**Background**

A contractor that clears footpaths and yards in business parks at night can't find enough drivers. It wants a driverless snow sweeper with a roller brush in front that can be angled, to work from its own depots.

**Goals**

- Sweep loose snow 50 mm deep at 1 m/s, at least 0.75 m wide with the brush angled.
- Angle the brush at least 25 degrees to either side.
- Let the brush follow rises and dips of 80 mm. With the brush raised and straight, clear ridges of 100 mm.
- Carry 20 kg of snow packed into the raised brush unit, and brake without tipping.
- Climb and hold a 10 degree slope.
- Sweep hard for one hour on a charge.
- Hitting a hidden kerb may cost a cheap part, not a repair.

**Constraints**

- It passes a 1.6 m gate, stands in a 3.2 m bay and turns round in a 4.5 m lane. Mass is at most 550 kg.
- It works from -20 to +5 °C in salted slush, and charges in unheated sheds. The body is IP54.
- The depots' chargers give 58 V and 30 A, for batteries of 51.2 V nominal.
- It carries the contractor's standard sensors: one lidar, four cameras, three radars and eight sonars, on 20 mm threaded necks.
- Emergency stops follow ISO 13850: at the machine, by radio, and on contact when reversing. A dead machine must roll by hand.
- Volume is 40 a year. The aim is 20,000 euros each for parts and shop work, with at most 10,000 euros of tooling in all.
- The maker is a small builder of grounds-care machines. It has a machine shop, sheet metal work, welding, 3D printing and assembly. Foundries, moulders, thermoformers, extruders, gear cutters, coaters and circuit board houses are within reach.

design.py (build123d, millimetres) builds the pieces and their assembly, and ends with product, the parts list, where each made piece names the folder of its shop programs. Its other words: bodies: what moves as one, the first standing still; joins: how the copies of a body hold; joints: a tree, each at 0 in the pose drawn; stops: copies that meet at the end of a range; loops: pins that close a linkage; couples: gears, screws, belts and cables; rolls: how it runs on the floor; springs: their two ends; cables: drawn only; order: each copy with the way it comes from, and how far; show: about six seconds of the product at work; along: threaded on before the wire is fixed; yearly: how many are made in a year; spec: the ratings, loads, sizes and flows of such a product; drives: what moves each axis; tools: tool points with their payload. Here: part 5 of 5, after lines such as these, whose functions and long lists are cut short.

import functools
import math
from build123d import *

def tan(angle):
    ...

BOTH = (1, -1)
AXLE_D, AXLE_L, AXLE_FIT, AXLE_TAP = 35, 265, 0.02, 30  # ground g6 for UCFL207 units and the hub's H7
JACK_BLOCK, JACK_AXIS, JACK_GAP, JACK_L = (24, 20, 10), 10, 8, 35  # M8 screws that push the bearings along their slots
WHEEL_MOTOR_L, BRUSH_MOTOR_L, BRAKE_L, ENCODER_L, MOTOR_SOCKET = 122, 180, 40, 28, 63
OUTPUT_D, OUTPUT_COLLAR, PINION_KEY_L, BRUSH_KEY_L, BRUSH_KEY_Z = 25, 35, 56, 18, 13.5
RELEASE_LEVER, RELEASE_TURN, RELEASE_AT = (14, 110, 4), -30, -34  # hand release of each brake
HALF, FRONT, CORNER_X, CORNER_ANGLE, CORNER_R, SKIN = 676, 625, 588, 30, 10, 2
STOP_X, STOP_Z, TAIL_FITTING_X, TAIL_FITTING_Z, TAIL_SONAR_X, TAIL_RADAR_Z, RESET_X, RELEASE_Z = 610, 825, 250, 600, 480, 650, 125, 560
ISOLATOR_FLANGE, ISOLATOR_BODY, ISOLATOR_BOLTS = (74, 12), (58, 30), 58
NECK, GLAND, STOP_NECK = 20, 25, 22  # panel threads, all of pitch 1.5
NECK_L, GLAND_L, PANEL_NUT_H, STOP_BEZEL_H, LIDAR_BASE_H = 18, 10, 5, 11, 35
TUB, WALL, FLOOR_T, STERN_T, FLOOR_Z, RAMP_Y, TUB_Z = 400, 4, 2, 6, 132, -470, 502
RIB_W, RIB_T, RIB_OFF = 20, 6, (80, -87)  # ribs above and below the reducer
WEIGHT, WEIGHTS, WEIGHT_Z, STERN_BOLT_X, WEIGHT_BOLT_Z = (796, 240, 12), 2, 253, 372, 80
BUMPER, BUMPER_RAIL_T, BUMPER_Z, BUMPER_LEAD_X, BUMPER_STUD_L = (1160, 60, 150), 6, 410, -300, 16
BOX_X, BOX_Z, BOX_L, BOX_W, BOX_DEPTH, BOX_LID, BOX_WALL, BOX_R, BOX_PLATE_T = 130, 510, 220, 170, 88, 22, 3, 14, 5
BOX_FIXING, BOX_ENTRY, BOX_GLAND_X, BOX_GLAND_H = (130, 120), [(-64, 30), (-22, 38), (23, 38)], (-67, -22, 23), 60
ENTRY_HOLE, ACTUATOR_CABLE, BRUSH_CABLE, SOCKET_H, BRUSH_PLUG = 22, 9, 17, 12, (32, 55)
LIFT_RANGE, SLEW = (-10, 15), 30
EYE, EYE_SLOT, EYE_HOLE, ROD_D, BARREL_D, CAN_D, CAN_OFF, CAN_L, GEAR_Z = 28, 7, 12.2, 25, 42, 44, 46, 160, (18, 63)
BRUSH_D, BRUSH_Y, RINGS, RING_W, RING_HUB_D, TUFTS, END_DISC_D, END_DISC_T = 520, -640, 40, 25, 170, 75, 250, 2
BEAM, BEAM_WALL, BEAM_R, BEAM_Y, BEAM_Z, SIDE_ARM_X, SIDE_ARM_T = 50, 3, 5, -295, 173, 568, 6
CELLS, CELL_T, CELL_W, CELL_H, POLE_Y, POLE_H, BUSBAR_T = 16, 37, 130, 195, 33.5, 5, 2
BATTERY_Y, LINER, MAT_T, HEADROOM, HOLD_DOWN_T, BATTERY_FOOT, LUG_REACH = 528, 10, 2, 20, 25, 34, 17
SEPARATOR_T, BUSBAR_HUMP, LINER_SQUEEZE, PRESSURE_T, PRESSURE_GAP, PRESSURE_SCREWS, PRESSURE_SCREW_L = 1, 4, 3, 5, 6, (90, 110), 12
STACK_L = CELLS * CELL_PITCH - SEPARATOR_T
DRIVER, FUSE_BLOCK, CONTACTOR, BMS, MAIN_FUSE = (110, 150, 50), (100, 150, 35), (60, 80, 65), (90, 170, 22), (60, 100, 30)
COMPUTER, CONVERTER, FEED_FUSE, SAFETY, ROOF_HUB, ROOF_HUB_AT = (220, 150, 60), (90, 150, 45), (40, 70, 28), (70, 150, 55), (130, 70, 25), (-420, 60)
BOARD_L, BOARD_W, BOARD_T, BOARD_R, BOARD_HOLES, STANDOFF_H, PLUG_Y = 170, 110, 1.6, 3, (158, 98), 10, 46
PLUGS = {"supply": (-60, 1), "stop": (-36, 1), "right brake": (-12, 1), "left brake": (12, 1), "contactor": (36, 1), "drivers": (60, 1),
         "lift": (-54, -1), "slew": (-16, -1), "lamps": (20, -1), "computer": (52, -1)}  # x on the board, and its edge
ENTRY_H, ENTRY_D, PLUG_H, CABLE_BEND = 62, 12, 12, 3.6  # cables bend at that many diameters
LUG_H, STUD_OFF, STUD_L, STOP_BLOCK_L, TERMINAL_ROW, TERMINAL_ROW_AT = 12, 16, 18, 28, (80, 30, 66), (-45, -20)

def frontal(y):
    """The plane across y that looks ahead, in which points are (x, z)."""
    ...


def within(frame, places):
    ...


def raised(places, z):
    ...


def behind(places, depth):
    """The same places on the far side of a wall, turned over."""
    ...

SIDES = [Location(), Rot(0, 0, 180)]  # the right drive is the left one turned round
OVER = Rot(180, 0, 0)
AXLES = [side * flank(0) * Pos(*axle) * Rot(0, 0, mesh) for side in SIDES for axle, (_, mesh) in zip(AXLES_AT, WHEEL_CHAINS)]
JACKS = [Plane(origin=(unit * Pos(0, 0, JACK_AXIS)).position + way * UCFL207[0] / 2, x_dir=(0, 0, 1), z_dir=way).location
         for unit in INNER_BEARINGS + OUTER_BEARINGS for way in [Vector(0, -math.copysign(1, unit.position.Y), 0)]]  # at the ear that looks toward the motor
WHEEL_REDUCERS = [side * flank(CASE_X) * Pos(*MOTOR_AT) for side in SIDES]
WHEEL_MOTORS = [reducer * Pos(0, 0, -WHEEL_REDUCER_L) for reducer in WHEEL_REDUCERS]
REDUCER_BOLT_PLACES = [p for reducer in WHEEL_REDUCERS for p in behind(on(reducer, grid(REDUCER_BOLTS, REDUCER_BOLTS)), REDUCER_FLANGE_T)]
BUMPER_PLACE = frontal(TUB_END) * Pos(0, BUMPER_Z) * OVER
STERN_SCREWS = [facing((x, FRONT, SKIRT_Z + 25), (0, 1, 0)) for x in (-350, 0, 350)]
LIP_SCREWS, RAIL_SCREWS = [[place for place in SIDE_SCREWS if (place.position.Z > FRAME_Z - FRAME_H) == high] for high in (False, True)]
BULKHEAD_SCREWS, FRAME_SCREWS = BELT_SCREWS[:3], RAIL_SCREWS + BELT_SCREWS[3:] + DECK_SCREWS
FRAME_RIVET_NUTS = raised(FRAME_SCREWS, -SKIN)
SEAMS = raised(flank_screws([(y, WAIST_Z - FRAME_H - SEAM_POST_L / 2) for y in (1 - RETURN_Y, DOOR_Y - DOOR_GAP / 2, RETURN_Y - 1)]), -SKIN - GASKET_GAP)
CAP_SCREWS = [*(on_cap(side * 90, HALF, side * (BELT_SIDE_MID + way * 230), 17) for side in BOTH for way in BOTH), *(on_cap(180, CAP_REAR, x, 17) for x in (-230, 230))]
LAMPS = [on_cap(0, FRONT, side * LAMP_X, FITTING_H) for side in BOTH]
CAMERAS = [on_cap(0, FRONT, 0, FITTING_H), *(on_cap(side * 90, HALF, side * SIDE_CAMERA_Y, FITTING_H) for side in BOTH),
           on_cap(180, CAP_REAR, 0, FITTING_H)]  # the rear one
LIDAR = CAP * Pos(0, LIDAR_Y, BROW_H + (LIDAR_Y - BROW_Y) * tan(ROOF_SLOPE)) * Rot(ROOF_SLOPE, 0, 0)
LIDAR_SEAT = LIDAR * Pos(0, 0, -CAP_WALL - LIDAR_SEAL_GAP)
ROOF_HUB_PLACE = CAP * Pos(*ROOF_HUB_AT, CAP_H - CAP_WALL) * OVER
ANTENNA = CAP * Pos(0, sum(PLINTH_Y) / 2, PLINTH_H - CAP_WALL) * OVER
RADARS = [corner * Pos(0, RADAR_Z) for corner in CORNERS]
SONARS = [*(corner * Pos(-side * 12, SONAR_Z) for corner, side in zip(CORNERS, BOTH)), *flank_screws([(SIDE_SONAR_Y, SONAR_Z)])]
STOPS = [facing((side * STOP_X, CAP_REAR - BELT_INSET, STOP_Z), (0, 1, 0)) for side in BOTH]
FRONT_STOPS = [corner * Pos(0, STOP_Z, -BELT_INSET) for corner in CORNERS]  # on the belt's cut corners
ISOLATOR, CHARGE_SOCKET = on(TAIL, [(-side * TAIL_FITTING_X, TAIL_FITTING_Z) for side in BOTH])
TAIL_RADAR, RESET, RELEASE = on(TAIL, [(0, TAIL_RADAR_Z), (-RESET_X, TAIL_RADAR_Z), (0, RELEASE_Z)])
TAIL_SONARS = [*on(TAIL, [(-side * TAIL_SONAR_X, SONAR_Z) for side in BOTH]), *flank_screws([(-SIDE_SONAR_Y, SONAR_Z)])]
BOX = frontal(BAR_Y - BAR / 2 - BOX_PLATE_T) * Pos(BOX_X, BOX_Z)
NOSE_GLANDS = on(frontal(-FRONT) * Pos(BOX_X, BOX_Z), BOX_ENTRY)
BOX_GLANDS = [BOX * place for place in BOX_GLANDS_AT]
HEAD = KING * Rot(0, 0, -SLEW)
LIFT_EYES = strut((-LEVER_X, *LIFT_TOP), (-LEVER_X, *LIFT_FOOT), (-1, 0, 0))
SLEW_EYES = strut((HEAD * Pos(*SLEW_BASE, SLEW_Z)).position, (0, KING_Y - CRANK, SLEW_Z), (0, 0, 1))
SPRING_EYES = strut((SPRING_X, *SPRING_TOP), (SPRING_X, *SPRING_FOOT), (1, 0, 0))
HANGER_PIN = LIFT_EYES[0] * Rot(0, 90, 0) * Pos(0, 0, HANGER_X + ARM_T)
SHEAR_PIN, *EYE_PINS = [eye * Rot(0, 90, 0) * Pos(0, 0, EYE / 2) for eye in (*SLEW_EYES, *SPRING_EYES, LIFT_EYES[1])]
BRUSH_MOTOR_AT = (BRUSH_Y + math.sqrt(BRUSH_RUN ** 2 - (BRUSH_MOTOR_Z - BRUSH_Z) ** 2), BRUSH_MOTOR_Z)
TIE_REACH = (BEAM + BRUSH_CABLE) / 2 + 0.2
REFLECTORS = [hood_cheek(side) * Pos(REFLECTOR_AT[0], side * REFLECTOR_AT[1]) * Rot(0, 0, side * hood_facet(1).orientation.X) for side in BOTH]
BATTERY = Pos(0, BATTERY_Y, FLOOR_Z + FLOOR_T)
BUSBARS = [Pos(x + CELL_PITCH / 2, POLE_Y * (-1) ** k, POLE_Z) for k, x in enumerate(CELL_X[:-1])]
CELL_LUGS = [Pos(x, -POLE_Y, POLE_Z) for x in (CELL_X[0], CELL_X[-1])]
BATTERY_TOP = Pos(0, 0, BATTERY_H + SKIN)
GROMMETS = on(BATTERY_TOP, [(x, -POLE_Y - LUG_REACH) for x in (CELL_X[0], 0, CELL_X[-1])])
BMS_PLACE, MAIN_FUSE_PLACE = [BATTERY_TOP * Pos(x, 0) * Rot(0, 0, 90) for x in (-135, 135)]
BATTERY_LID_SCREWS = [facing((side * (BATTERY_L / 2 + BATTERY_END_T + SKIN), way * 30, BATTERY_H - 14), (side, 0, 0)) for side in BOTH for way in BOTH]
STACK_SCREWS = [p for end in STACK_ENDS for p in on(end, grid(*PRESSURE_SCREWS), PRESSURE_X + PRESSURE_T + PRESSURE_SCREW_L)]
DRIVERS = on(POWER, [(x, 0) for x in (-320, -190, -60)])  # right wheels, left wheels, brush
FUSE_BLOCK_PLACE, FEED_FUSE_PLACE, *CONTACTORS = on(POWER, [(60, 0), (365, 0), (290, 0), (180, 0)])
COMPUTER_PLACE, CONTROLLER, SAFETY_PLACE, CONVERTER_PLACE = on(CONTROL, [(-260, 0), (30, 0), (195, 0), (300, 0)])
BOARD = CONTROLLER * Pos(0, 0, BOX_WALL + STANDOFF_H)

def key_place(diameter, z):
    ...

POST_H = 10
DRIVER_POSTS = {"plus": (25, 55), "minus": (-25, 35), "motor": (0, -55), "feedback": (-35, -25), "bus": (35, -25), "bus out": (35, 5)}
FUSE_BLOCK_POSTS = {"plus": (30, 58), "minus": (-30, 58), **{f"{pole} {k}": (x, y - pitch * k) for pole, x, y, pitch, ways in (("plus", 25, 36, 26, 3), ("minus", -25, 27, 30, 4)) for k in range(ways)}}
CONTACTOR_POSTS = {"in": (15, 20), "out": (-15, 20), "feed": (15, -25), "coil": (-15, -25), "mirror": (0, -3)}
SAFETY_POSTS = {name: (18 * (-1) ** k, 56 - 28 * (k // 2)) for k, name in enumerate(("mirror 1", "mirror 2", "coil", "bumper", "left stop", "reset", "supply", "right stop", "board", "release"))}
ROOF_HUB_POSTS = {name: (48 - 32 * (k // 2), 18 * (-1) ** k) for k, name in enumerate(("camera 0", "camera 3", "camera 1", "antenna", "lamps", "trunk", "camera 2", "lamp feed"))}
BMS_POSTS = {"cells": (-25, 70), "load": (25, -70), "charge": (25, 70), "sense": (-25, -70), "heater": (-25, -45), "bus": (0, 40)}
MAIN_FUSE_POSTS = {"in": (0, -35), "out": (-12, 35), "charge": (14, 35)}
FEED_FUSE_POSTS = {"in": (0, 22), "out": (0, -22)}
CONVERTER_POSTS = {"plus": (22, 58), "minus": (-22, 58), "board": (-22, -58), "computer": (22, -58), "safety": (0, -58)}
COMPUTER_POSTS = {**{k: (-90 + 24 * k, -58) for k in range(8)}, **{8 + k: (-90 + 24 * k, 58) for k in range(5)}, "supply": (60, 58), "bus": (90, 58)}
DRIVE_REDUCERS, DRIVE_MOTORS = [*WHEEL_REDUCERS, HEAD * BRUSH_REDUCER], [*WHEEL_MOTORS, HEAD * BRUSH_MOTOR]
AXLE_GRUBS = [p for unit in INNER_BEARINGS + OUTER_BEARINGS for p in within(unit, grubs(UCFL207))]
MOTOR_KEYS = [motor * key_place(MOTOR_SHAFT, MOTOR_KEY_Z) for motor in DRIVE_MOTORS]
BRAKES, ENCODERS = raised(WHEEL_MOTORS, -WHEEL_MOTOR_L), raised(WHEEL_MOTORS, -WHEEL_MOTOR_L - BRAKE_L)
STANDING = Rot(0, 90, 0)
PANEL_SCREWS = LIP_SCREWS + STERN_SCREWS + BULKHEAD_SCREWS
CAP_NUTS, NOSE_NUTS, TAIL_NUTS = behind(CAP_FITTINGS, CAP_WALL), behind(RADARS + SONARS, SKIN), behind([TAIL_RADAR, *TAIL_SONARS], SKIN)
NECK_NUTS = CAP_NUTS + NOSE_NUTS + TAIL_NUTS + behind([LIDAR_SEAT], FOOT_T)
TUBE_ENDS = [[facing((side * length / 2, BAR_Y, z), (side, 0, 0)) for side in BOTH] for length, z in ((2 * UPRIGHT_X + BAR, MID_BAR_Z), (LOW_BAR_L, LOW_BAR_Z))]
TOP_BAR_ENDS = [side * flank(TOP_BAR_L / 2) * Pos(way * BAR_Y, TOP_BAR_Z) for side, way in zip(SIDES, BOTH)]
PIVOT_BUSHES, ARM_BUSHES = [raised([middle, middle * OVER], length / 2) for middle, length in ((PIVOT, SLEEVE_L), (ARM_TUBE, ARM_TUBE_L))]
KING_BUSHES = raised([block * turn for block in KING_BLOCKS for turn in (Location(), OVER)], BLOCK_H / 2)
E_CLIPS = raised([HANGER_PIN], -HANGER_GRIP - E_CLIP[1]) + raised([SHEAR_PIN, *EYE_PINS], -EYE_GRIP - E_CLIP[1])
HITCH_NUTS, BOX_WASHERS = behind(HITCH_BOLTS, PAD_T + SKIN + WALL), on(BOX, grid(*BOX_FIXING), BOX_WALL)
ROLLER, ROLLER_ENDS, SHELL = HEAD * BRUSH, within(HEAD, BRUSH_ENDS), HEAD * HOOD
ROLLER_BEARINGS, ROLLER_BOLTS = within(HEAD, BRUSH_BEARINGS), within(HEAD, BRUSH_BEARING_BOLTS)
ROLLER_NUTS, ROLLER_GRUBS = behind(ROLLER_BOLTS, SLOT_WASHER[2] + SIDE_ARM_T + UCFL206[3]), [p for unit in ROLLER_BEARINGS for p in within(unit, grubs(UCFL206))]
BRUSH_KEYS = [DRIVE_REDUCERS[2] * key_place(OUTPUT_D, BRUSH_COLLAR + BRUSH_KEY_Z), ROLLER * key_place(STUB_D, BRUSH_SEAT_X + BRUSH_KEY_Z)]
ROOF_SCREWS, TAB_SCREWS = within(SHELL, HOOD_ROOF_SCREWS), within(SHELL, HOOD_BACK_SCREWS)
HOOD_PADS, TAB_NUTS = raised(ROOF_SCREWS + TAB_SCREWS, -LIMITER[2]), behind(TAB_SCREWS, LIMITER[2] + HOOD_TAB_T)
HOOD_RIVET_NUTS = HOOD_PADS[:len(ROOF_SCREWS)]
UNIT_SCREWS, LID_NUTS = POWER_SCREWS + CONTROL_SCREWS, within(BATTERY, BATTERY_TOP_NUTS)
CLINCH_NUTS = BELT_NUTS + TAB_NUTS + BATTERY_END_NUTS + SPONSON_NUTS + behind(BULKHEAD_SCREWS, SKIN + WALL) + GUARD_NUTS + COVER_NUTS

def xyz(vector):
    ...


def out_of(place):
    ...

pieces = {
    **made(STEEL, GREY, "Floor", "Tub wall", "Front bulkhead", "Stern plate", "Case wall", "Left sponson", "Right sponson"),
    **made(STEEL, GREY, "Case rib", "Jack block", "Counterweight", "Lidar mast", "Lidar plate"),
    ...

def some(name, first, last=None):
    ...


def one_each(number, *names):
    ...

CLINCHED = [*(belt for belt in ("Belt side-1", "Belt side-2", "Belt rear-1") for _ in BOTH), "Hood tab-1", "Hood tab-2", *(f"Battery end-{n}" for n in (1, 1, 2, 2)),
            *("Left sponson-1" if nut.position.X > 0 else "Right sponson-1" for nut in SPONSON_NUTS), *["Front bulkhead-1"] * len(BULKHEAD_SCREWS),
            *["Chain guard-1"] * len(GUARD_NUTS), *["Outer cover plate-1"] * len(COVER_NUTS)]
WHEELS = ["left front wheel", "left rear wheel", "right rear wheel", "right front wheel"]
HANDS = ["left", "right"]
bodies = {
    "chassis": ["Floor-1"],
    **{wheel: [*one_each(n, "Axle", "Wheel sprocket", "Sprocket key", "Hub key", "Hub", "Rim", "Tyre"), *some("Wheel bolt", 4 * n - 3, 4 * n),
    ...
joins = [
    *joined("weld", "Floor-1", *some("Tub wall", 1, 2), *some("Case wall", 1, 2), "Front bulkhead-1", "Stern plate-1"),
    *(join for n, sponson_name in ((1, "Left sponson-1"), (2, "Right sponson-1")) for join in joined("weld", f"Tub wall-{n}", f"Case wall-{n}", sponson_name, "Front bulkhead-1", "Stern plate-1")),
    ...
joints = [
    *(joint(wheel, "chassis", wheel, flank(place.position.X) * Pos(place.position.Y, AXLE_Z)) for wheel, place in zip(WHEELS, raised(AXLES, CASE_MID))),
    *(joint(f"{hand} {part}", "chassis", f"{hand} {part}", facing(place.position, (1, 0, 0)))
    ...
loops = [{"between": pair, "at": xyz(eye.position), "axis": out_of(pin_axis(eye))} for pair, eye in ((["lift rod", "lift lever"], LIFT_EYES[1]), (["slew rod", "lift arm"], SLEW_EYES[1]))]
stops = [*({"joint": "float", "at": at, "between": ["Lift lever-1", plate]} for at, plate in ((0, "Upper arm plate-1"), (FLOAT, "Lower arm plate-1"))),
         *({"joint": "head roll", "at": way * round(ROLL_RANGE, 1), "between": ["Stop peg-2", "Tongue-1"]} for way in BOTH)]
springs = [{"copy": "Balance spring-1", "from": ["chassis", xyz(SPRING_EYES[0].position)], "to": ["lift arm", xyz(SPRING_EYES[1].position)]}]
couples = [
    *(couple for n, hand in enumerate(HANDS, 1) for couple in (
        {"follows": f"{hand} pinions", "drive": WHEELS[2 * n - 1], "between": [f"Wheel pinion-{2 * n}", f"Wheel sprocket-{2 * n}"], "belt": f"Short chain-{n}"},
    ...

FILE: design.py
# Wheels: 3.2 N m x 60 x 0.89; lift: 6 kN and 5 mm/s on 149 to 154 mm; slew: 2.5 kN and 14 mm/s on 119 to 140 mm; brush: 6.4 N m x 10 x 0.95
# The wheel brakes give 1.3 kN at the tyres: enough for a 10 degree slope (0.8 kN), too little to lift the rear wheels. The drivers brake no harder, and leave the phases open when unpowered.
drives = [
    *({"joint": WHEELS[2 * n - 1], "by": one_each(n, "Wheel motor", "Wheel rotor"), "rated": 170, "peak": 340, "speed": 300, "brake": True} for n in (1, 2)),
    {"joint": "lift", "by": ["Lift actuator-1", "Lift rod-1"], "rated": 890, "peak": 890, "speed": 1.8, "brake": True},
    {"joint": "slew", "by": ["Slew actuator-1", "Slew rod-1"], "rated": 295, "peak": 295, "speed": 5.7, "brake": True},
    {"joint": "brush", "by": ["Brush motor-1", "Brush rotor-1"], "rated": 60, "peak": 120, "speed": 1800, "brake": False},
]


def put(copies, way=None, travel=60, **more):
    """A step of assembly; way is a direction, or a place whose z is that direction."""
    step = {"put": copies.split(", ") if isinstance(copies, str) else copies, **more}
    return step if way is None else {**step, "from": out_of(way) if isinstance(way, Location) else xyz(way), "travel": travel}


def drive_in(name, places, first=1, travel=40):
    """Steps for numbered copies that each come down the z of their place."""
    ways = {}
    for n, place in enumerate(places, first):
        ways.setdefault(tuple(out_of(place)), []).append(f"{name}-{n}")
    return [put(copies, way, travel) for way, copies in ways.items()]


def sealed(name, places, first=1, travel=20):
    """Steps for screws that each have a sealing washer under the head."""
    before = {"Panel screw": 0, "Frame screw": len(PANEL_SCREWS), "Box screw": len(PANEL_SCREWS + FRAME_SCREWS)}[name]
    return drive_in("Sealing washer", places, before + first, travel) + drive_in(name, places, first, travel)


def slip_on(copy, place, travel, then):
    """A step for a copy that is brought in from the side and then slid along the z of its place."""
    along = place.z_axis.direction * travel
    return {"put": [copy], "path": [xyz(along), xyz(then)]}


def group(name, *steps):
    return {"group": name, "steps": list(steps)}


def clinched(sheet):
    """A sheet with its nuts, which are pressed in before it is welded or screwed on."""
    nuts = [(f"Clinch nut-{n}", place) for n, (owner, place) in enumerate(zip(CLINCHED, CLINCH_NUTS), 1) if owner == sheet]
    return group(sheet.lower(), put(sheet), *(put(nut, place, 10) for nut, place in nuts))


ABOVE, BELOW, AHEAD, ASTERN, LEFT, RIGHT = (0, 0, 1), (0, 0, -1), (0, -1, 0), (0, 1, 0), (1, 0, 0), (-1, 0, 0)
OUTBOARD, INBOARD = [LEFT, RIGHT], [RIGHT, LEFT]
HEAD_LEFT, HEAD_AHEAD = HEAD.x_axis.direction, -HEAD.y_axis.direction


def axle_steps(n):
    place, outer = AXLES[n - 1], n + 4
    return [
        put(one_each(n, "Axle bearing", "Axle bearing ring"), place * OVER),
        slip_on(f"Bearing strap-{n}", place, RIB_W + 5, (0, 0, 250)), put(some("Bearing bolt", 2 * n - 1, 2 * n), place * OVER),
        group(f"axle {n}", put(f"Axle-{n}"), put(f"Sprocket key-{n}", place * key_place(AXLE_D, 0), 20)),
        put(f"Axle spacer-{n}", place, 130), put(f"Wheel sprocket-{n}", ABOVE, 250), put(f"@axle {n}", place, 280),
        put(f"Axle end washer-{n}", place * OVER), put(f"Axle end bolt-{n}", place * OVER),
        put(f"Axle spacer-{outer}", place, 160), put(one_each(outer, "Axle bearing", "Axle bearing ring"), place, 130),
        put(f"Bearing strap-{outer}", ABOVE, 200), put(some("Bearing bolt", 2 * outer - 1, 2 * outer), place),
        *(slip_on(f"Jack screw-{m}", JACKS[m - 1], JACK_L, place.z_axis.direction * way * 150) for m, way in ((n, -1), (outer, 1))),
        *(step for m in (n, outer) for step in drive_in("Axle grub screw", AXLE_GRUBS[2 * m - 2:2 * m], 2 * m - 1, 20)),
        put(f"Hub key-{n}", place * key_place(AXLE_D, 0), 20), put(f"Hub-{n}", place, 80), put(f"Axle end washer-{outer}", place), put(f"Axle end bolt-{outer}", place),
    ]


def wheel_drive_steps(n):
    out, back = OUTBOARD[n - 1], INBOARD[n - 1]
    return [
        group(f"wheel motor {n}", put(one_each(n, "Wheel motor", "Wheel rotor", "Motor brake", "Motor encoder")), put(f"Motor key-{n}", MOTOR_KEYS[n - 1], 20)),
        group(f"wheel drive {n}", put(one_each(n, "Wheel reducer", "Wheel reducer output", "Wheel reducer input")),
              put(f"@wheel motor {n}", back), put(some("Motor screw", 4 * n - 3, 4 * n), back),
              put(f"Pinion key-{n}", WHEEL_REDUCERS[n - 1] * key_place(OUTPUT_D, 0), 20), put(f"Wheel pinion-{2 * n}", out, 70), put(f"Wheel pinion-{2 * n - 1}", out),
              put(f"Pinion washer-{n}", out), put(f"Pinion bolt-{n}", out)),
        slip_on(f"@wheel drive {n}", WHEEL_REDUCERS[n - 1] * OVER, 95, (0, 0, 400)),
        *({"put": [f"Reducer bolt-{m}"], "path": [xyz(Vector(back) * 40), [0, math.copysign(20, place.position.Y - WHEEL_REDUCERS[n - 1].position.Y), 0], [0, 0, 300]]}
          for m, place in enumerate(REDUCER_BOLT_PLACES[4 * n - 4:4 * n], 4 * n - 3)),
        put(some("Reducer washer", 4 * n - 3, 4 * n), out, 20), put(some("Reducer nut", 4 * n - 3, 4 * n), out, 20),
        put(f"Short chain-{n}", in_place="threaded"), put(f"Long chain-{n}", in_place="threaded"),
        group(f"case lid {n}", put(f"Case lid-{n}"), put(f"Case gasket-{n}", BELOW)), put(f"@case lid {n}", ABOVE), put(some("Case screw", 4 * n - 3, 4 * n), back, 20),
    ]


tub_steps = [
    *map(clinched, ("Front bulkhead-1", "Left sponson-1", "Right sponson-1")),
    *(group(f"case wall {n}", put(f"Case wall-{n}"), put(some("Case rib", 2 * n - 1, 2 * n), OUTBOARD[n - 1], 120), put(some("Jack block", 2 * n - 1, 2 * n), INBOARD[n - 1])) for n in (1, 2)),
    put("Floor-1"), put("Tub wall-1", LEFT), put("Tub wall-2", RIGHT), put(some("Jack block", 5, 6), LEFT), put(some("Jack block", 7, 8), RIGHT),
    *(put(f"@case wall {n}", ABOVE, 400) for n in (1, 2)), put("@front bulkhead-1", AHEAD, 80),
    put("Stern plate-1", ASTERN), put("@left sponson-1", LEFT), put("@right sponson-1", RIGHT),
    *(step for n in range(1, 5) for step in axle_steps(n)), *(step for n in (1, 2) for step in wheel_drive_steps(n)),
    put(some("Weight bolt", 1, 4), AHEAD), *(put(weight, ASTERN) for weight in some("Counterweight", 1, WEIGHTS)), put(some("Tow eye", 1, 2) + some("Weight nut", 1, 2), ASTERN),
    put("Bumper rail-1, Bumper-1", ASTERN), put(some("Foot nut", 11, 12), AHEAD, 20),
]
battery_steps = [
    group("battery lid", put("Battery lid-1"), put(some("Lid stud", 1, 8), BELOW), put("Lid gasket-1", BELOW), put("Hold-down pad-1", BELOW), put(some("Grommet", 1, 3), ABOVE, 20),
          put("Battery manager-1, Main fuse-1", ABOVE), put(some("Lid nut", 1, 8), ABOVE)),
    *map(clinched, some("Battery end", 1, 2)),
    *(group(f"pressure plate {n}", put(f"Pressure plate-{n}"), put(f"End liner-{n}", INBOARD[n - 1], 20)) for n in (1, 2)),
    group("cells", put("Cell-1"), *(put(copy, LEFT, 20) for n in range(1, CELLS) for copy in (f"Cell separator-{n}", f"Cell-{n + 1}"))),
    group("battery", put("Battery tray-1"), put("Battery tray-2", AHEAD), put("@battery end-1", LEFT), put("@battery end-2", RIGHT), put("Base liner-1", ABOVE, 240), put("Heating mat-1", ABOVE, 230),
          put(some("Side liner", 1, 2), ABOVE, 230), put("@cells", ABOVE, 230), *(put(f"@pressure plate {n}", ABOVE, 230) for n in (1, 2)),
          *drive_in("Pressure screw", STACK_SCREWS, travel=20), put(some("Busbar", 1, CELLS - 1) + some("Cable lug", 1, 2), ABOVE),
          put(some("Pole washer", 1, 2 * CELLS), ABOVE), put(some("Pole screw", 1, 2 * CELLS), ABOVE),
          put("@battery lid", ABOVE), *drive_in("Battery lid screw", BATTERY_LID_SCREWS, travel=20)),
    put("@battery", ABOVE, 400), put(some("Foot bolt", 7, 10), ABOVE), put(some("Foot nut", 7, 10), BELOW),
]
electrics_steps = [
    put("Heat plate-1, Control shelf-1", ABOVE), put(some("Shelf screw", 1, 8), ABOVE),
    put([*some("Motor driver", 1, 2), *some("Contactor", 1, 2), *one_each(1, "Brush driver", "Fuse block", "Feed fuse", "Computer", "Safety controller", "Converter", "Controller box")], ABOVE),
    put(some("Unit screw", 1, len(UNIT_SCREWS)), ABOVE),
    put(some("Standoff", 1, 4), ABOVE, 100), put("Controller board-1", ABOVE, 100), put(some("Unit screw", len(UNIT_SCREWS) + 1, len(UNIT_SCREWS) + 4), ABOVE, 100),
    put("Controller lid-1", ABOVE), put(some("Lid screw", 5, 8), ABOVE),
]
frame_steps = [
    group("frame", put("Left rail-1"), put("Front cross tube-1, Middle cross tube-1, Rear cross tube-1", RIGHT), put("Right rail-1", RIGHT),
          put(some("Frame post", 1, 6) + some("Seam post", 1, 6), BELOW), put(some("Post foot", 1, 6), BELOW), put("Deck ledge-1, Lidar mast-1", ABOVE), put("Lidar plate-1", ABOVE),
          *drive_in("Rivet nut", FRAME_RIVET_NUTS, 5, 20), *drive_in("Seam seal", SEAMS)),
    put("@frame", ABOVE, 250), put(some("Foot bolt", 1, 6), ABOVE), put(some("Foot nut", 1, 6), BELOW, 20),
    put("Lidar seal-1", LIDAR), put("Lidar-1, Lidar dome-1", LIDAR), put(f"Sensor nut-{len(NECK_NUTS)}", NECK_NUTS[-1], 20),
    group("nose", put("Nose panel-1"), *drive_in("Radar", RADARS), *drive_in("Sonar", SONARS), *drive_in("Sensor nut", NOSE_NUTS, len(CAP_NUTS) + 1, 20),
          put([*some("Actuator cable gland", 1, 2), "Brush cable gland-1"], AHEAD), put(some("Gland nut", 1, 3) + some("Sponson seal", 1, 2), ASTERN, 160)),
    group("tail", put("Tail panel-1"), put(one_each(1, "Isolator", "Charge socket", "Reset button"), ASTERN), put("Release sleeve-1, Release handle-1", ASTERN),
          put(some("Isolator screw", 1, 4), ASTERN), put([*some("Isolator nut", 1, 4), "Stop nut-3"], AHEAD), put("Radar-3", ASTERN), *drive_in("Sonar", TAIL_SONARS, len(SONARS) + 1),
          *drive_in("Sensor nut", TAIL_NUTS, len(CAP_NUTS + NOSE_NUTS) + 1, 20), put(some("Gland nut", 4, 5) + some("Sponson seal", 3, 4), AHEAD, 160)),
    put("@nose", AHEAD, 200), put("@tail", ASTERN, 200), put("Flank panel-1, Side door-1", LEFT), put("Flank panel-2, Side door-2", RIGHT),
    *sealed("Panel screw", LIP_SCREWS + STERN_SCREWS), *sealed("Frame screw", RAIL_SCREWS),
]
hitch_steps = [
    group("hitch", put("Bottom bar-1"), put(some("Pivot lug", 1, 2), AHEAD), put(some("Upright", 1, 3), ABOVE), put("Middle bar-1", ABOVE), put("Upper post-1", ABOVE),
          put("Top bar-1", ABOVE), put(some("Top pad", 1, 2) + some("Wing plate", 1, 2), ASTERN), put([*some("Hanger", 1, 2), "Lifting lug-1", "Box plate-1"], AHEAD),
          *drive_in("Square plug", TUBE_ENDS[0] + TUBE_ENDS[1]), *drive_in("Oblong plug", TOP_BAR_ENDS)),
    put("@hitch", AHEAD), put(some("Hitch bolt", 1, 8), AHEAD), put(some("Hitch nut", 1, 8), ASTERN),
    group("junction box", put("Junction box-1"), put(some("Actuator cable gland", 3, 4), BELOW), put("Brush socket-1, Brush plug-1", BELOW), put(some("Gland nut", 6, 8), ABOVE, 10),
          put([*some("Small box grommet", 1, 2), "Large box grommet-1"], ASTERN, 20)),
    put("@junction box", AHEAD), *sealed("Box screw", BOX_WASHERS, travel=100), put("Junction box lid-1", AHEAD), put(some("Lid screw", 1, 4), AHEAD),
    group("lift lever", put("Pivot sleeve-1"), put("Lift lever-1", RIGHT), *drive_in("Pivot bush", PIVOT_BUSHES)),
    group("lift arm", put("Arm tube-1"), put("Arm cheek-1", LEFT), put("Arm cheek-2", RIGHT), put("Lower arm plate-1", BELOW), put("Arm web-1", ABOVE, 100),
          put("Upper arm plate-1", ABOVE), put("Spring lug-1", ABOVE), *drive_in("Arm bush", ARM_BUSHES, travel=70), put("@lift lever", RIGHT, 270)),
    put("@lift arm", AHEAD, 80), put("Pivot pin-1", LEFT, 300), slip_on("Keeper plate-1", frontal(0) * OVER, 5, (60, 0, 0)), put(some("Keeper screw", 1, 2), LEFT, 20),
    put("Lift actuator-1, Lift rod-1", LIFT_EYES[0] * Rot(90, 0, 0), 80), put("Hanger pin-1", HANGER_PIN, 55), put("Eye pin-4", EYE_PINS[3]),
    *(put(f"E-clip-{n}", -E_CLIPS[n - 1].x_axis.direction, 20) for n in (1, 6)),
]
head_steps = [
    *(group(f"journal {n}", put(f"Core end-{n}"), put(f"Stub shaft-{n}", end)) for n, end in enumerate(ROLLER_ENDS, 1)),
    group("brush", put("Core tube-1"), *(put(f"Drive bar-{n}", ROLLER * side * STANDING) for n, side in enumerate(SIDES, 1)),
          *(put(f"@journal {n}", end) for n, end in enumerate(ROLLER_ENDS, 1)), put("End disc-2", ROLLER_ENDS[1], 80), put(some("End disc screw", 5, 8), ROLLER_ENDS[1]),
          *(put(f"Brush ring-{n}", ROLLER, (RINGS + 4 - n) * RING_W) for n in range(1, RINGS + 1)), put("End disc-1", ROLLER, 80), put(some("End disc screw", 1, 4), ROLLER),
          put("Brush key-2", BRUSH_KEYS[1], 20), put("Brush sprocket-1", ROLLER, 80), put("Sprocket shim-1", ROLLER),
          *(put(one_each(n, "Brush bearing", "Brush bearing ring"), ROLLER_ENDS[n - 1]) for n in (1, 2)), *drive_in("Brush grub screw", ROLLER_GRUBS, travel=20)),
    group("brush motor", put("Brush motor-1, Brush rotor-1"), put("Motor key-3", MOTOR_KEYS[2], 20)),
    group("brush drive", put(one_each(1, "Brush reducer", "Brush reducer output", "Brush reducer input")), put("@brush motor", HEAD_LEFT),
          put(some("Motor screw", 9, 12), HEAD_LEFT), put("Brush key-1", BRUSH_KEYS[0], 20)),
    *map(clinched, [*some("Hood tab", 1, 2), "Chain guard-1", "Outer cover plate-1"]),
    group("chain cover", put("Cover band-1"), put("Inner cover plate-1", HEAD_LEFT), put("@outer cover plate-1", -HEAD_LEFT)),
    group("yoke", put("Tongue-1"), put("King block-1", -HEAD_AHEAD), put("Stop peg-1", BELOW), put("Yoke tube-1", -HEAD_LEFT), put("Roll pin-1", HEAD_AHEAD, 80),
          put("Slew post-1", -HEAD_LEFT), put("Slew bracket-1", ABOVE), *drive_in("King bush", KING_BUSHES[:2])),
    group("head", put("King block-2"), put("Head beam-1", HEAD_LEFT), put("Drive beam-1", -HEAD_LEFT), put("Stop peg-2", -HEAD_AHEAD), put("Side arm-1", HEAD_LEFT), put("Side arm-2", -HEAD_LEFT),
          put("Hood rail-1", ABOVE), *(put(copy, ABOVE) for copy in ("Motor plate-1", "@hood tab-1", "@hood tab-2")),
          *drive_in("King bush", KING_BUSHES[2:], 3), *drive_in("Rivet nut", HOOD_RIVET_NUTS, travel=20),
          put("@yoke", -HEAD_AHEAD, 120), put("Roll washer-1", HEAD_AHEAD), put("Roll bolt-1", HEAD_AHEAD),
          put("@brush drive", HEAD_LEFT), put(some("Brush reducer screw", 1, 4), -HEAD_LEFT, 25),
          *(slip_on(copy, DRIVE_REDUCERS[2], travel, (0, 0, 150)) for copy, travel in (("Brush pinion-1", 26), ("Pinion washer-3", 1), ("Pinion bolt-3", 21))),
          put("@brush", HEAD_AHEAD, 500), put(some("Bearing nut", 1, 4), SHELL * OVER, 150), *drive_in("Bearing washer", ROLLER_BOLTS), *drive_in("Brush bearing bolt", ROLLER_BOLTS),
          put("Brush chain-1", in_place="threaded"), put("@chain guard-1", BELOW, 120), put(some("Guard screw", 1, 2), -HEAD_LEFT, 20),
          put("@chain cover", path=[xyz(-HEAD_LEFT * 1.5), [0, 0, 140], xyz(HEAD_AHEAD * 550)]), put(some("Cover spacer", 1, 2), ABOVE, 100), put(some("Cover screw", 1, 2), -HEAD_LEFT),
          put("Cable tie-1", in_place="tied"), *drive_in("Hood pad", HOOD_PADS),
          put("Hood-1", SHELL, 400), *drive_in("Hood sleeve", HOOD_PADS), *drive_in("Shell washer", ROOF_SCREWS + TAB_SCREWS, 7), *drive_in("Hood screw", ROOF_SCREWS), *drive_in("Tab screw", TAB_SCREWS), *drive_in("Reflector", within(SHELL, REFLECTORS)),
          put("Slew actuator-1, Slew rod-1", SLEW_EYES[0]), put("Shear pin-1", ABOVE, 40)),
    put("@head", AHEAD, 220), put("Kingpin-1", ABOVE, 110), put("Keeper plate-2", ASTERN, 30), put(some("Keeper screw", 3, 4), ABOVE, 20),
    put("Eye pin-1", ABOVE, 40), put("Balance spring-1", SPRING_EYES[0] * Rot(-90, 0, 0), 80), put(some("Eye pin", 2, 3), LEFT, 40),  # pinned slack, with the head raised; its forks are then screwed in
    *(put(f"E-clip-{n}", way * E_CLIPS[n - 1].x_axis.direction, 20) for n, way in ((2, -1), (3, -1), (4, 1), (5, 1))),
]
closing_steps = [
    group("deck", put("Deck-1"), put("Deck seal-1", BELOW)), put("@deck", ABOVE),
    *map(clinched, [*some("Belt side", 1, 2), "Belt rear-1"]),
    group("belt", put("Belt front-1"), *(put(wall, ASTERN) for wall in ("@belt side-1", "@belt side-2", "@belt rear-1")),
          put(some("Stop button", 1, 2) + some("Stop mushroom", 1, 2), ASTERN), put(some("Stop nut", 1, 2), AHEAD),
          *(put(one_each(n, "Stop button", "Stop mushroom"), place) for n, place in enumerate(FRONT_STOPS, 3)), *drive_in("Stop nut", behind(FRONT_STOPS, SKIN), 4, 60)),
    put("@belt", ABOVE), *sealed("Panel screw", BULKHEAD_SCREWS, len(LIP_SCREWS + STERN_SCREWS) + 1),
    *sealed("Frame screw", FRAME_SCREWS[len(RAIL_SCREWS):], len(RAIL_SCREWS) + 1), put("Waist bead-1", in_place="poured"),
    group("roof", put("Roof cap-1"), put("Left headlamp-1, Left lamp lens-1", LAMPS[0]), put("Right headlamp-1, Right lamp lens-1", LAMPS[1]), *drive_in("Camera", CAMERAS),
          *drive_in("Sensor nut", CAP_NUTS, travel=20), put("Satellite antenna-1, Roof hub-1", BELOW)),
    put("@roof", ABOVE, 250), *drive_in("Shell washer", CAP_SCREWS, travel=20), *drive_in("Cap screw", CAP_SCREWS, travel=20),
    *(step for n, place in enumerate(AXLES, 1) for step in (put(one_each(n, "Rim", "Tyre"), place, 250), put(some("Wheel bolt", 4 * n - 3, 4 * n), place))),
]


def lead(d, *way, finish="black rubber"):
    """A cable along points or places, with its corners rounded; a point on a moving body is (body, point)."""
    stops = [stop if isinstance(stop, tuple) and isinstance(stop[0], str) else ("chassis", stop) for stop in way]
    points = [stop.position if isinstance(stop, Location) else Vector(stop) for _, stop in stops]
    runs = [(b - a).normalized() for a, b in zip(points, points[1:])]
    through = [[stops[0][0], xyz(points[0]), xyz(runs[0])]]
    for (body, _), corner, before, after in zip(stops[1:], points[1:], runs, runs[1:]):
        reach = CABLE_BEND * d * tan(before.get_angle(after) / 2)
        through += [[body, xyz(corner - before * reach), xyz(before)], [body, xyz(corner + after * reach), xyz(after)]]
    return {"d": d, "finish": finish, "through": [*through, [stops[-1][0], xyz(points[-1]), xyz(runs[-1])]]}


def level(place, z):
    return Vector(place.position.X, place.position.Y, z)


def ahead(place, distance):
    return (place * Pos(0, 0, distance)).position


def arch(d, start, end, z, *between, **more):
    """A cable that rises from one terminal to the height z, and drops onto another."""
    return lead(d, start, level(start, z), *((x, y, z) for x, y in between), level(end, z), end, **more)


def terminals(place, size, posts):
    return {name: place * Pos(*post, size[2] + POST_H) for name, post in posts.items()}


def from_board(name, reach):
    """The way from a plug on the board out through the wall of its box."""
    x, edge = PLUGS[name]
    return [BOARD * Pos(x, edge * PLUG_Y, BOARD_T + PLUG_H), *(CONTROLLER * Pos(x, edge * y, ENTRY_H) for y in (PLUG_Y, BOX_W / 2 + reach))]


def board_lead(d, name, reach, z, end, *between):
    way = from_board(name, reach)
    return lead(d, *way, level(way[-1], z), *between, level(end, z), end)


def sensor_lead(place, socket, z, *between):
    """From the neck of a sensor to its socket on the computer."""
    return lead(5, ahead(place, -NECK_L), ahead(place, -NECK_L - 45), *between, level(PC[socket], z), PC[socket])


def roof_lead(place, socket, *between):
    """From the neck of a fitting in the cap to its socket on the hub."""
    return lead(5, ahead(place, -NECK_L), ahead(place, -NECK_L - 45), *between, level(HUB[socket], ROOF_LEAD_Z), HUB[socket])


def service_loop(off):
    """Slack enough to stand the cap on the rear deck while its two plugs are reached."""
    return [(-380 + off, 90, 850), (120 + off, 90 + off, 800), (120 + off, -200 - off, 790)]


def in_head(body, *point):
    return body, HEAD * Pos(*point)


RED = {"finish": "red rubber"}
MANAGER, FUSE = terminals(BATTERY * BMS_PLACE, BMS, BMS_POSTS), terminals(BATTERY * MAIN_FUSE_PLACE, MAIN_FUSE, MAIN_FUSE_POSTS)
BLOCK, WATCH = terminals(FUSE_BLOCK_PLACE, FUSE_BLOCK, FUSE_BLOCK_POSTS), terminals(SAFETY_PLACE, SAFETY, SAFETY_POSTS)
RELAY, SECOND_RELAY = [terminals(place, CONTACTOR, CONTACTOR_POSTS) for place in CONTACTORS]
HUB, ROOF_LEAD_Z, LID_Z = terminals(ROOF_HUB_PLACE, ROOF_HUB, ROOF_HUB_POSTS), 960, (BATTERY * BATTERY_TOP).position.Z
RELEASE_LEVERS = [brake * Rot(0, 0, RELEASE_TURN) * Pos(0, RELEASE_LEVER[1] - 6, RELEASE_AT) for brake in BRAKES]
BUMPER_LEAD = BUMPER_PLACE * Pos(BUMPER_LEAD_X, 0, -STERN_T - 4)
PC, STEP_DOWN = terminals(COMPUTER_PLACE, COMPUTER, COMPUTER_POSTS), terminals(CONVERTER_PLACE, CONVERTER, CONVERTER_POSTS)
FEED = terminals(FEED_FUSE_PLACE, FEED_FUSE, FEED_FUSE_POSTS)
RIGHT_DRIVER, LEFT_DRIVER, BRUSH_DRIVER = [terminals(place, DRIVER, DRIVER_POSTS) for place in DRIVERS]
MINUS_LUG, PLUS_LUG = [BATTERY * lug * Pos(0, -LUG_REACH, LUG_H) for lug in CELL_LUGS]
OUT_STUD, IN_STUD = [ISOLATOR * Pos(0, way * STUD_OFF, -ISOLATOR_BODY[1] - STUD_L) for way in BOTH]
CHARGE_PINS = [CHARGE_SOCKET * Pos(0, way * GLAND / 4, -NECK_L) for way in BOTH]
PHASES = [motor * Pos(0, MOTOR_SOCKET + 12, 18 - WHEEL_MOTOR_L) for motor in WHEEL_MOTORS]
BRAKE_LEADS, ENCODER_LEADS = [brake * Pos(0, 46, -22) for brake in BRAKES], [encoder * Pos(0, 38, -14) for encoder in ENCODERS]
STOP_CONTACTS, FRONT_CONTACTS = [raised(stops_there, -NECK_L - STOP_BLOCK_L) for stops_there in (STOPS, FRONT_STOPS)]
SENSE_HOLE, MAT_CORNER = BATTERY * GROMMETS[1], BATTERY * Pos(-STACK_L / 2 - 3, -CELL_W / 2 - 3, SKIN + LINER + MAT_T / 2)
ACTUATOR_GLANDS = [eyes[0] * Pos(CAN_OFF, 0, GEAR_Z[1] + CAN_L + 10) for eyes in (LIFT_EYES, SLEW_EYES)]
BRUSH_SOCKET = DRIVE_MOTORS[2] * Pos(0, MOTOR_SOCKET - 1, -BRUSH_MOTOR_L)
ROW_TOP, ROW_BOTTOM = [TERMINAL_ROW_AT[1] + way * TERMINAL_ROW[1] / 2 for way in BOTH]

# 51.2 V, 200 A: 16 cells - main fuse - isolator - two contactors in series - fuse block; the minus returns through the battery manager. 35 mm2.
#   Fuse block, three times 60 A, 10 and 16 mm2: drivers of the right wheels, left wheels (1 kW, 48 A peak each) and brush (2 kW, 48 A, and 95 A for 5 s).
#   Each wheel driver feeds its motor's phases and reads its encoder; the brush's phases (10 mm2, 90 C, 70 A) and Hall lines share one cable, with a plug under the yellow box.
# 58 V, 30 A: charge socket - 40 A fuse - cells - battery manager, which warms the cells by the heating mat before it lets them charge.
# 24 V, 20 A: converter, fed from ahead of the contactors through the 20 A feed fuse. To the computer (2 A), which feeds and reads lidar, 3 radars and 8 sonars, and through
#   the roof hub the antenna and 4 cameras; to the safety controller (0.6 A, with the second contactor's coil); and to the controller board (12 A): both brakes (0.5 A each),
#   first contactor's coil (0.3 A), lift and slew actuators (4 A each), lamps (1.3 A).
# Stop: both contacts of each button (the two of a side in series), the release handle's switch, the bumper and the radio stop go to the safety controller, which finds shorts by test pulses. One output feeds the board's net SAFE
#   (first contactor, brakes, and the actuators' whole supply), the other the second contactor. It starts again only on the reset button, and only if both mirror contacts have closed.
#   The robot reverses at 0.3 m/s at most, and at 0.1 m/s down a slope, where the brakes have only 480 N left to slow it. By estimate, with 0.1 s until they bite, it then stops
#   within 55 mm, before the bumper is pressed back the 72 mm to the tow eyes; to be tested. The T handle opens both brakes without power, and its switch then keeps the robot from starting.
# CAN: computer - board - three drivers - battery manager.
cables = [
    arch(11, PLUS_LUG, FUSE["in"], LID_Z + 94, **RED),
    lead(11, FUSE["out"], level(FUSE["out"], 485), (IN_STUD.position.X, 470, 495), (IN_STUD.position.X, 470, IN_STUD.position.Z), IN_STUD, **RED),
    lead(11, OUT_STUD, ahead(OUT_STUD, -70), (305, 440, 640), level(RELAY["in"], 640), RELAY["in"], **RED),
    arch(11, RELAY["out"], SECOND_RELAY["in"], 630, **RED),
    arch(11, SECOND_RELAY["out"], BLOCK["plus"], 630, **RED),
    arch(11, MINUS_LUG, MANAGER["cells"], LID_Z + 84, (-297, 585), (-190, 596)),
    arch(11, MANAGER["load"], BLOCK["minus"], 620),
    lead(7, CHARGE_PINS[1], ahead(CHARGE_PINS[1], -65), level(MANAGER["charge"], 530), MANAGER["charge"]),
    lead(7, CHARGE_PINS[0], ahead(CHARGE_PINS[0], -30), (-40, 580, 610), level(FUSE["charge"], 590), FUSE["charge"], **RED),
    lead(5, MANAGER["sense"], level(MANAGER["sense"], LID_Z + 69), level(SENSE_HOLE * Pos(2, 0), LID_Z + 69), SENSE_HOLE * Pos(2, 0, -SKIN - 2),
         BATTERY * BUSBARS[CELLS // 2 - 1] * Pos(2, -10, BUSBAR_HUMP + BUSBAR_T)),
    lead(3, MANAGER["heater"], level(MANAGER["heater"], LID_Z + 49), level(SENSE_HOLE * Pos(-2.5, 0), LID_Z + 49), SENSE_HOLE * Pos(-2.5, 0, -11), level(MAT_CORNER * Pos(265, 0), LID_Z - 11),
         level(MAT_CORNER, LID_Z - 11), MAT_CORNER),
    *(arch(d, BLOCK[f"{pole} {k}"], driver[pole], 660 - 22 * k - rise, **finish) for k, (driver, d) in enumerate(((RIGHT_DRIVER, 7), (LEFT_DRIVER, 7), (BRUSH_DRIVER, 8)))
      for pole, rise, finish in (("plus", 0, RED), ("minus", 11, {}))),
    arch(7, RELAY["feed"], FEED["in"], 612, **RED),
    arch(6, FEED["out"], STEP_DOWN["plus"], 625, **RED),
    arch(6, BLOCK["minus 3"], STEP_DOWN["minus"], 600),
    lead(12, LEFT_DRIVER["motor"], level(LEFT_DRIVER["motor"], 640), level(PHASES[0], 640), PHASES[0]),
    lead(12, RIGHT_DRIVER["motor"], level(RIGHT_DRIVER["motor"], 630), (-250, 110, 630), (-250, 110, 440), level(PHASES[1], 440), PHASES[1]),
    lead(6, LEFT_DRIVER["feedback"], level(LEFT_DRIVER["feedback"], 600), (-150, 150, 600), (-150, 150, 400), level(ENCODER_LEADS[0], 400), ENCODER_LEADS[0]),
    lead(6, RIGHT_DRIVER["feedback"], level(RIGHT_DRIVER["feedback"], 600), (-330, 130, 600), (-330, 130, 470), level(ENCODER_LEADS[1], 470), ENCODER_LEADS[1]),
    arch(5, STEP_DOWN["computer"], PC["supply"], 665),
    board_lead(6, "supply", 35, 650, STEP_DOWN["board"]),
    board_lead(5, "left brake", 130, 420, BRAKE_LEADS[0]),
    board_lead(5, "right brake", 110, 455, BRAKE_LEADS[1]),
    board_lead(5, "contactor", 35, 615, RELAY["coil"]),
    board_lead(5, "drivers", 170, 612, BRUSH_DRIVER["bus"]),
    arch(5, BRUSH_DRIVER["bus out"], LEFT_DRIVER["bus"], 592),
    arch(5, LEFT_DRIVER["bus out"], RIGHT_DRIVER["bus"], 592),
    arch(5, RIGHT_DRIVER["bus out"], MANAGER["bus"], 595),
    board_lead(5, "computer", 30, 640, PC["bus"]),
    lead(6, *from_board("stop", 60), level(from_board("stop", 60)[-1], 632), level(WATCH["board"], 632), WATCH["board"]),
    arch(5, STEP_DOWN["safety"], WATCH["supply"], 605),
    arch(5, WATCH["coil"], SECOND_RELAY["coil"], 604), arch(4, WATCH["mirror 1"], RELAY["mirror"], 622), arch(4, WATCH["mirror 2"], SECOND_RELAY["mirror"], 614),
    *(lead(6, contacts, ahead(contacts, -70), level(WATCH[f"{hand} stop"], 760), WATCH[f"{hand} stop"]) for hand, contacts in zip(HANDS, STOP_CONTACTS)),
    *(lead(4, front, ahead(front, -60), ahead(rear * Pos(0, -5), -60), rear * Pos(0, -5)) for front, rear in zip(FRONT_CONTACTS, STOP_CONTACTS)),
    lead(5, BUMPER_LEAD, ahead(BUMPER_LEAD, -60), (-330, 520, 470), (-330, 470, 672), (-100, 130, 672), level(WATCH["bumper"], 660), WATCH["bumper"]),
    lead(4, ahead(RESET, -NECK_L), ahead(RESET, -NECK_L - 45), level(WATCH["reset"], TAIL_RADAR_Z), WATCH["reset"]),
    lead(4, ahead(RELEASE * Pos(0, 8), -NECK_L), ahead(RELEASE * Pos(0, 8), -NECK_L - 45), level(WATCH["release"], TAIL_RADAR_Z), WATCH["release"]),
    *(lead(5, lever, ahead(lever, 100), (side * 90, 420, 450), (side * 4, 480, RELEASE_Z), RELEASE * Pos(-side * 4, 0, -NECK_L)) for side, lever in zip(BOTH, RELEASE_LEVERS)),  # Bowden cables
    lead(5, *from_board("lamps", 70), level(from_board("lamps", 70)[-1], 770), *service_loop(0)[::-1], level(HUB["lamp feed"], 900), HUB["lamp feed"]),
    lead(8, HUB["trunk"], level(HUB["trunk"], 920), *service_loop(15), level(PC[3], 750), PC[3]),
    roof_lead(LAMPS[1], "lamps"),

    lead(5, *(point for lamp, way in zip(LAMPS, BOTH) for point in [ahead(lamp * Pos(0, -5), -NECK_L), ahead(lamp * Pos(0, -5), -NECK_L - 30)][::way])),
    roof_lead(CAMERAS[0], "camera 0", (-150, -480, 945)), *(roof_lead(CAMERAS[k], f"camera {k}") for k in (1, 2, 3)), roof_lead(ANTENNA * OVER * Pos(0, 0, -2), "antenna"),
    sensor_lead(SONARS[3], 0, 620, (-520, -330, 580)), sensor_lead(SONARS[1], 1, 635, (-540, -380, 600)), sensor_lead(RADARS[1], 2, 660, (-520, -350, 660)), sensor_lead(LIDAR_SEAT, 4, 860),
    sensor_lead(RADARS[0], 5, 660, (520, -350, 660)), sensor_lead(SONARS[0], 6, 645, (540, -380, 620), (100, -290, 645)), sensor_lead(SONARS[2], 7, 630, (520, -330, 590), (100, -270, 630)),
    sensor_lead(TAIL_SONARS[3], 8, 620, (-560, 330, 580), (-520, 90, 610)), sensor_lead(TAIL_SONARS[1], 9, 640, (-490, 330, 600), (-480, 110, 630)), sensor_lead(TAIL_RADAR, 10, 678),
    sensor_lead(TAIL_SONARS[0], 11, 655, (490, 330, 600), (480, 130, 650)), sensor_lead(TAIL_SONARS[2], 12, 645, (560, 330, 580), (520, 100, 640)),
    *(lead(ACTUATOR_CABLE, *from_board(name, 120), ahead(gland, -130), BOX * Pos(*entry, 45), BOX * Pos(entry[0], ROW_TOP, 45))
      for name, gland, entry in zip(("lift", "slew"), NOSE_GLANDS, BOX_ENTRY)),
    lead(ACTUATOR_CABLE, BOX * Pos(BOX_GLAND_X[0], ROW_BOTTOM, BOX_GLAND_H), ahead(BOX_GLANDS[0], 85), (-60, -715, 365), (-150, -735, 330), (-145, -775, 262),
         ("lift actuator", ahead(ACTUATOR_GLANDS[0], 50)), ("lift actuator", ACTUATOR_GLANDS[0])),
    lead(ACTUATOR_CABLE, BOX * Pos(BOX_GLAND_X[1], ROW_BOTTOM, BOX_GLAND_H), ahead(BOX_GLANDS[1], 55), ("lift arm", (72, -735, 238)), ("lift arm", (40, -850, 250)), ("lift arm", (10, -935, 275)),
         ("slew actuator", ahead(ACTUATOR_GLANDS[1], 70)), ("slew actuator", ACTUATOR_GLANDS[1])),
    lead(BRUSH_CABLE, BRUSH_DRIVER["motor"], level(BRUSH_DRIVER["motor"], 675), (150, 100, 675), (165, -300, 675), ahead(NOSE_GLANDS[2], -130),
         BOX * Pos(*BOX_ENTRY[2], BOX_GLAND_H), ahead(BOX_GLANDS[2], -GLAND_L)),
    lead(BRUSH_CABLE, ahead(BOX_GLANDS[2], SOCKET_H + BRUSH_PLUG[1]), ahead(BOX_GLANDS[2], 120), (225, -760, 215), ("lift arm", (140, -830, 180)), ("lift arm", (118, -905, BEAM_Z)),
         in_head("yoke", TIE_REACH, -112, BEAM_Z), in_head("yoke", TIE_REACH, -175, BEAM_Z), in_head("head", TIE_REACH, -222, BEAM_Z + TIE_REACH),
         in_head("head", TIE_REACH, BRUSH_MOTOR_AT[0], BEAM_Z + TIE_REACH), in_head("head", TIE_REACH, BRUSH_MOTOR_AT[0], BRUSH_SOCKET.position.Z), ("head", BRUSH_SOCKET)),
]

product = {
    "name": "Snow sweeping robot with roller brush",
    "yearly": 40,
    "pieces": pieces, "bodies": bodies, "joins": joins, "joints": joints, "loops": loops, "stops": stops, "springs": springs, "couples": couples, "drives": drives,
    "tools": [{"on": "Core tube-1", "at": xyz(ROLLER.position), "payload_kg": 20}],  # no cargo: an estimate of the snow that packs into brush and hood
    "rolls": {"along": list(AHEAD), "wheels": [[wheel, f"Tyre-{n}"] for n, wheel in enumerate(WHEELS, 1)]},
    "cables": cables,
    "order": tub_steps + battery_steps + electrics_steps + frame_steps + hitch_steps + head_steps + closing_steps,
    "show": [
        {"light": True, "seconds": 0.3},
        {"move": {"lift": LIFT_RANGE[0], "float": -LIFT_RANGE[0]}, "seconds": 0.5},
        {"move": {"brush": 720, "roll": 700}, "seconds": 1.6, "steady": True},
        {"move": {"lift": 0, "float": 0}, "seconds": 0.4},
        {"move": {"lift": LIFT_RANGE[1]}, "seconds": 0.8},
        {"move": {"slew": 2 * SLEW, "head roll": 3}, "seconds": 1.2},
        {"move": {"lift": 0, "head roll": 0}, "seconds": 0.8},
        {"move": {"lift": LIFT_RANGE[0], "float": -LIFT_RANGE[0]}, "seconds": 0.4},
        {"move": {"brush": 1440, "roll": 1400}, "seconds": 1.6, "steady": True},
    ],
    "spec": {"grams": 460_000, "volts": 51.2, "ip": 54, "hot": {"Heating mat-1": 40}},
    # The IP number is the body's, whose cap laps over the belt and whose floor is drained; the units inside are sealed in their own right
}
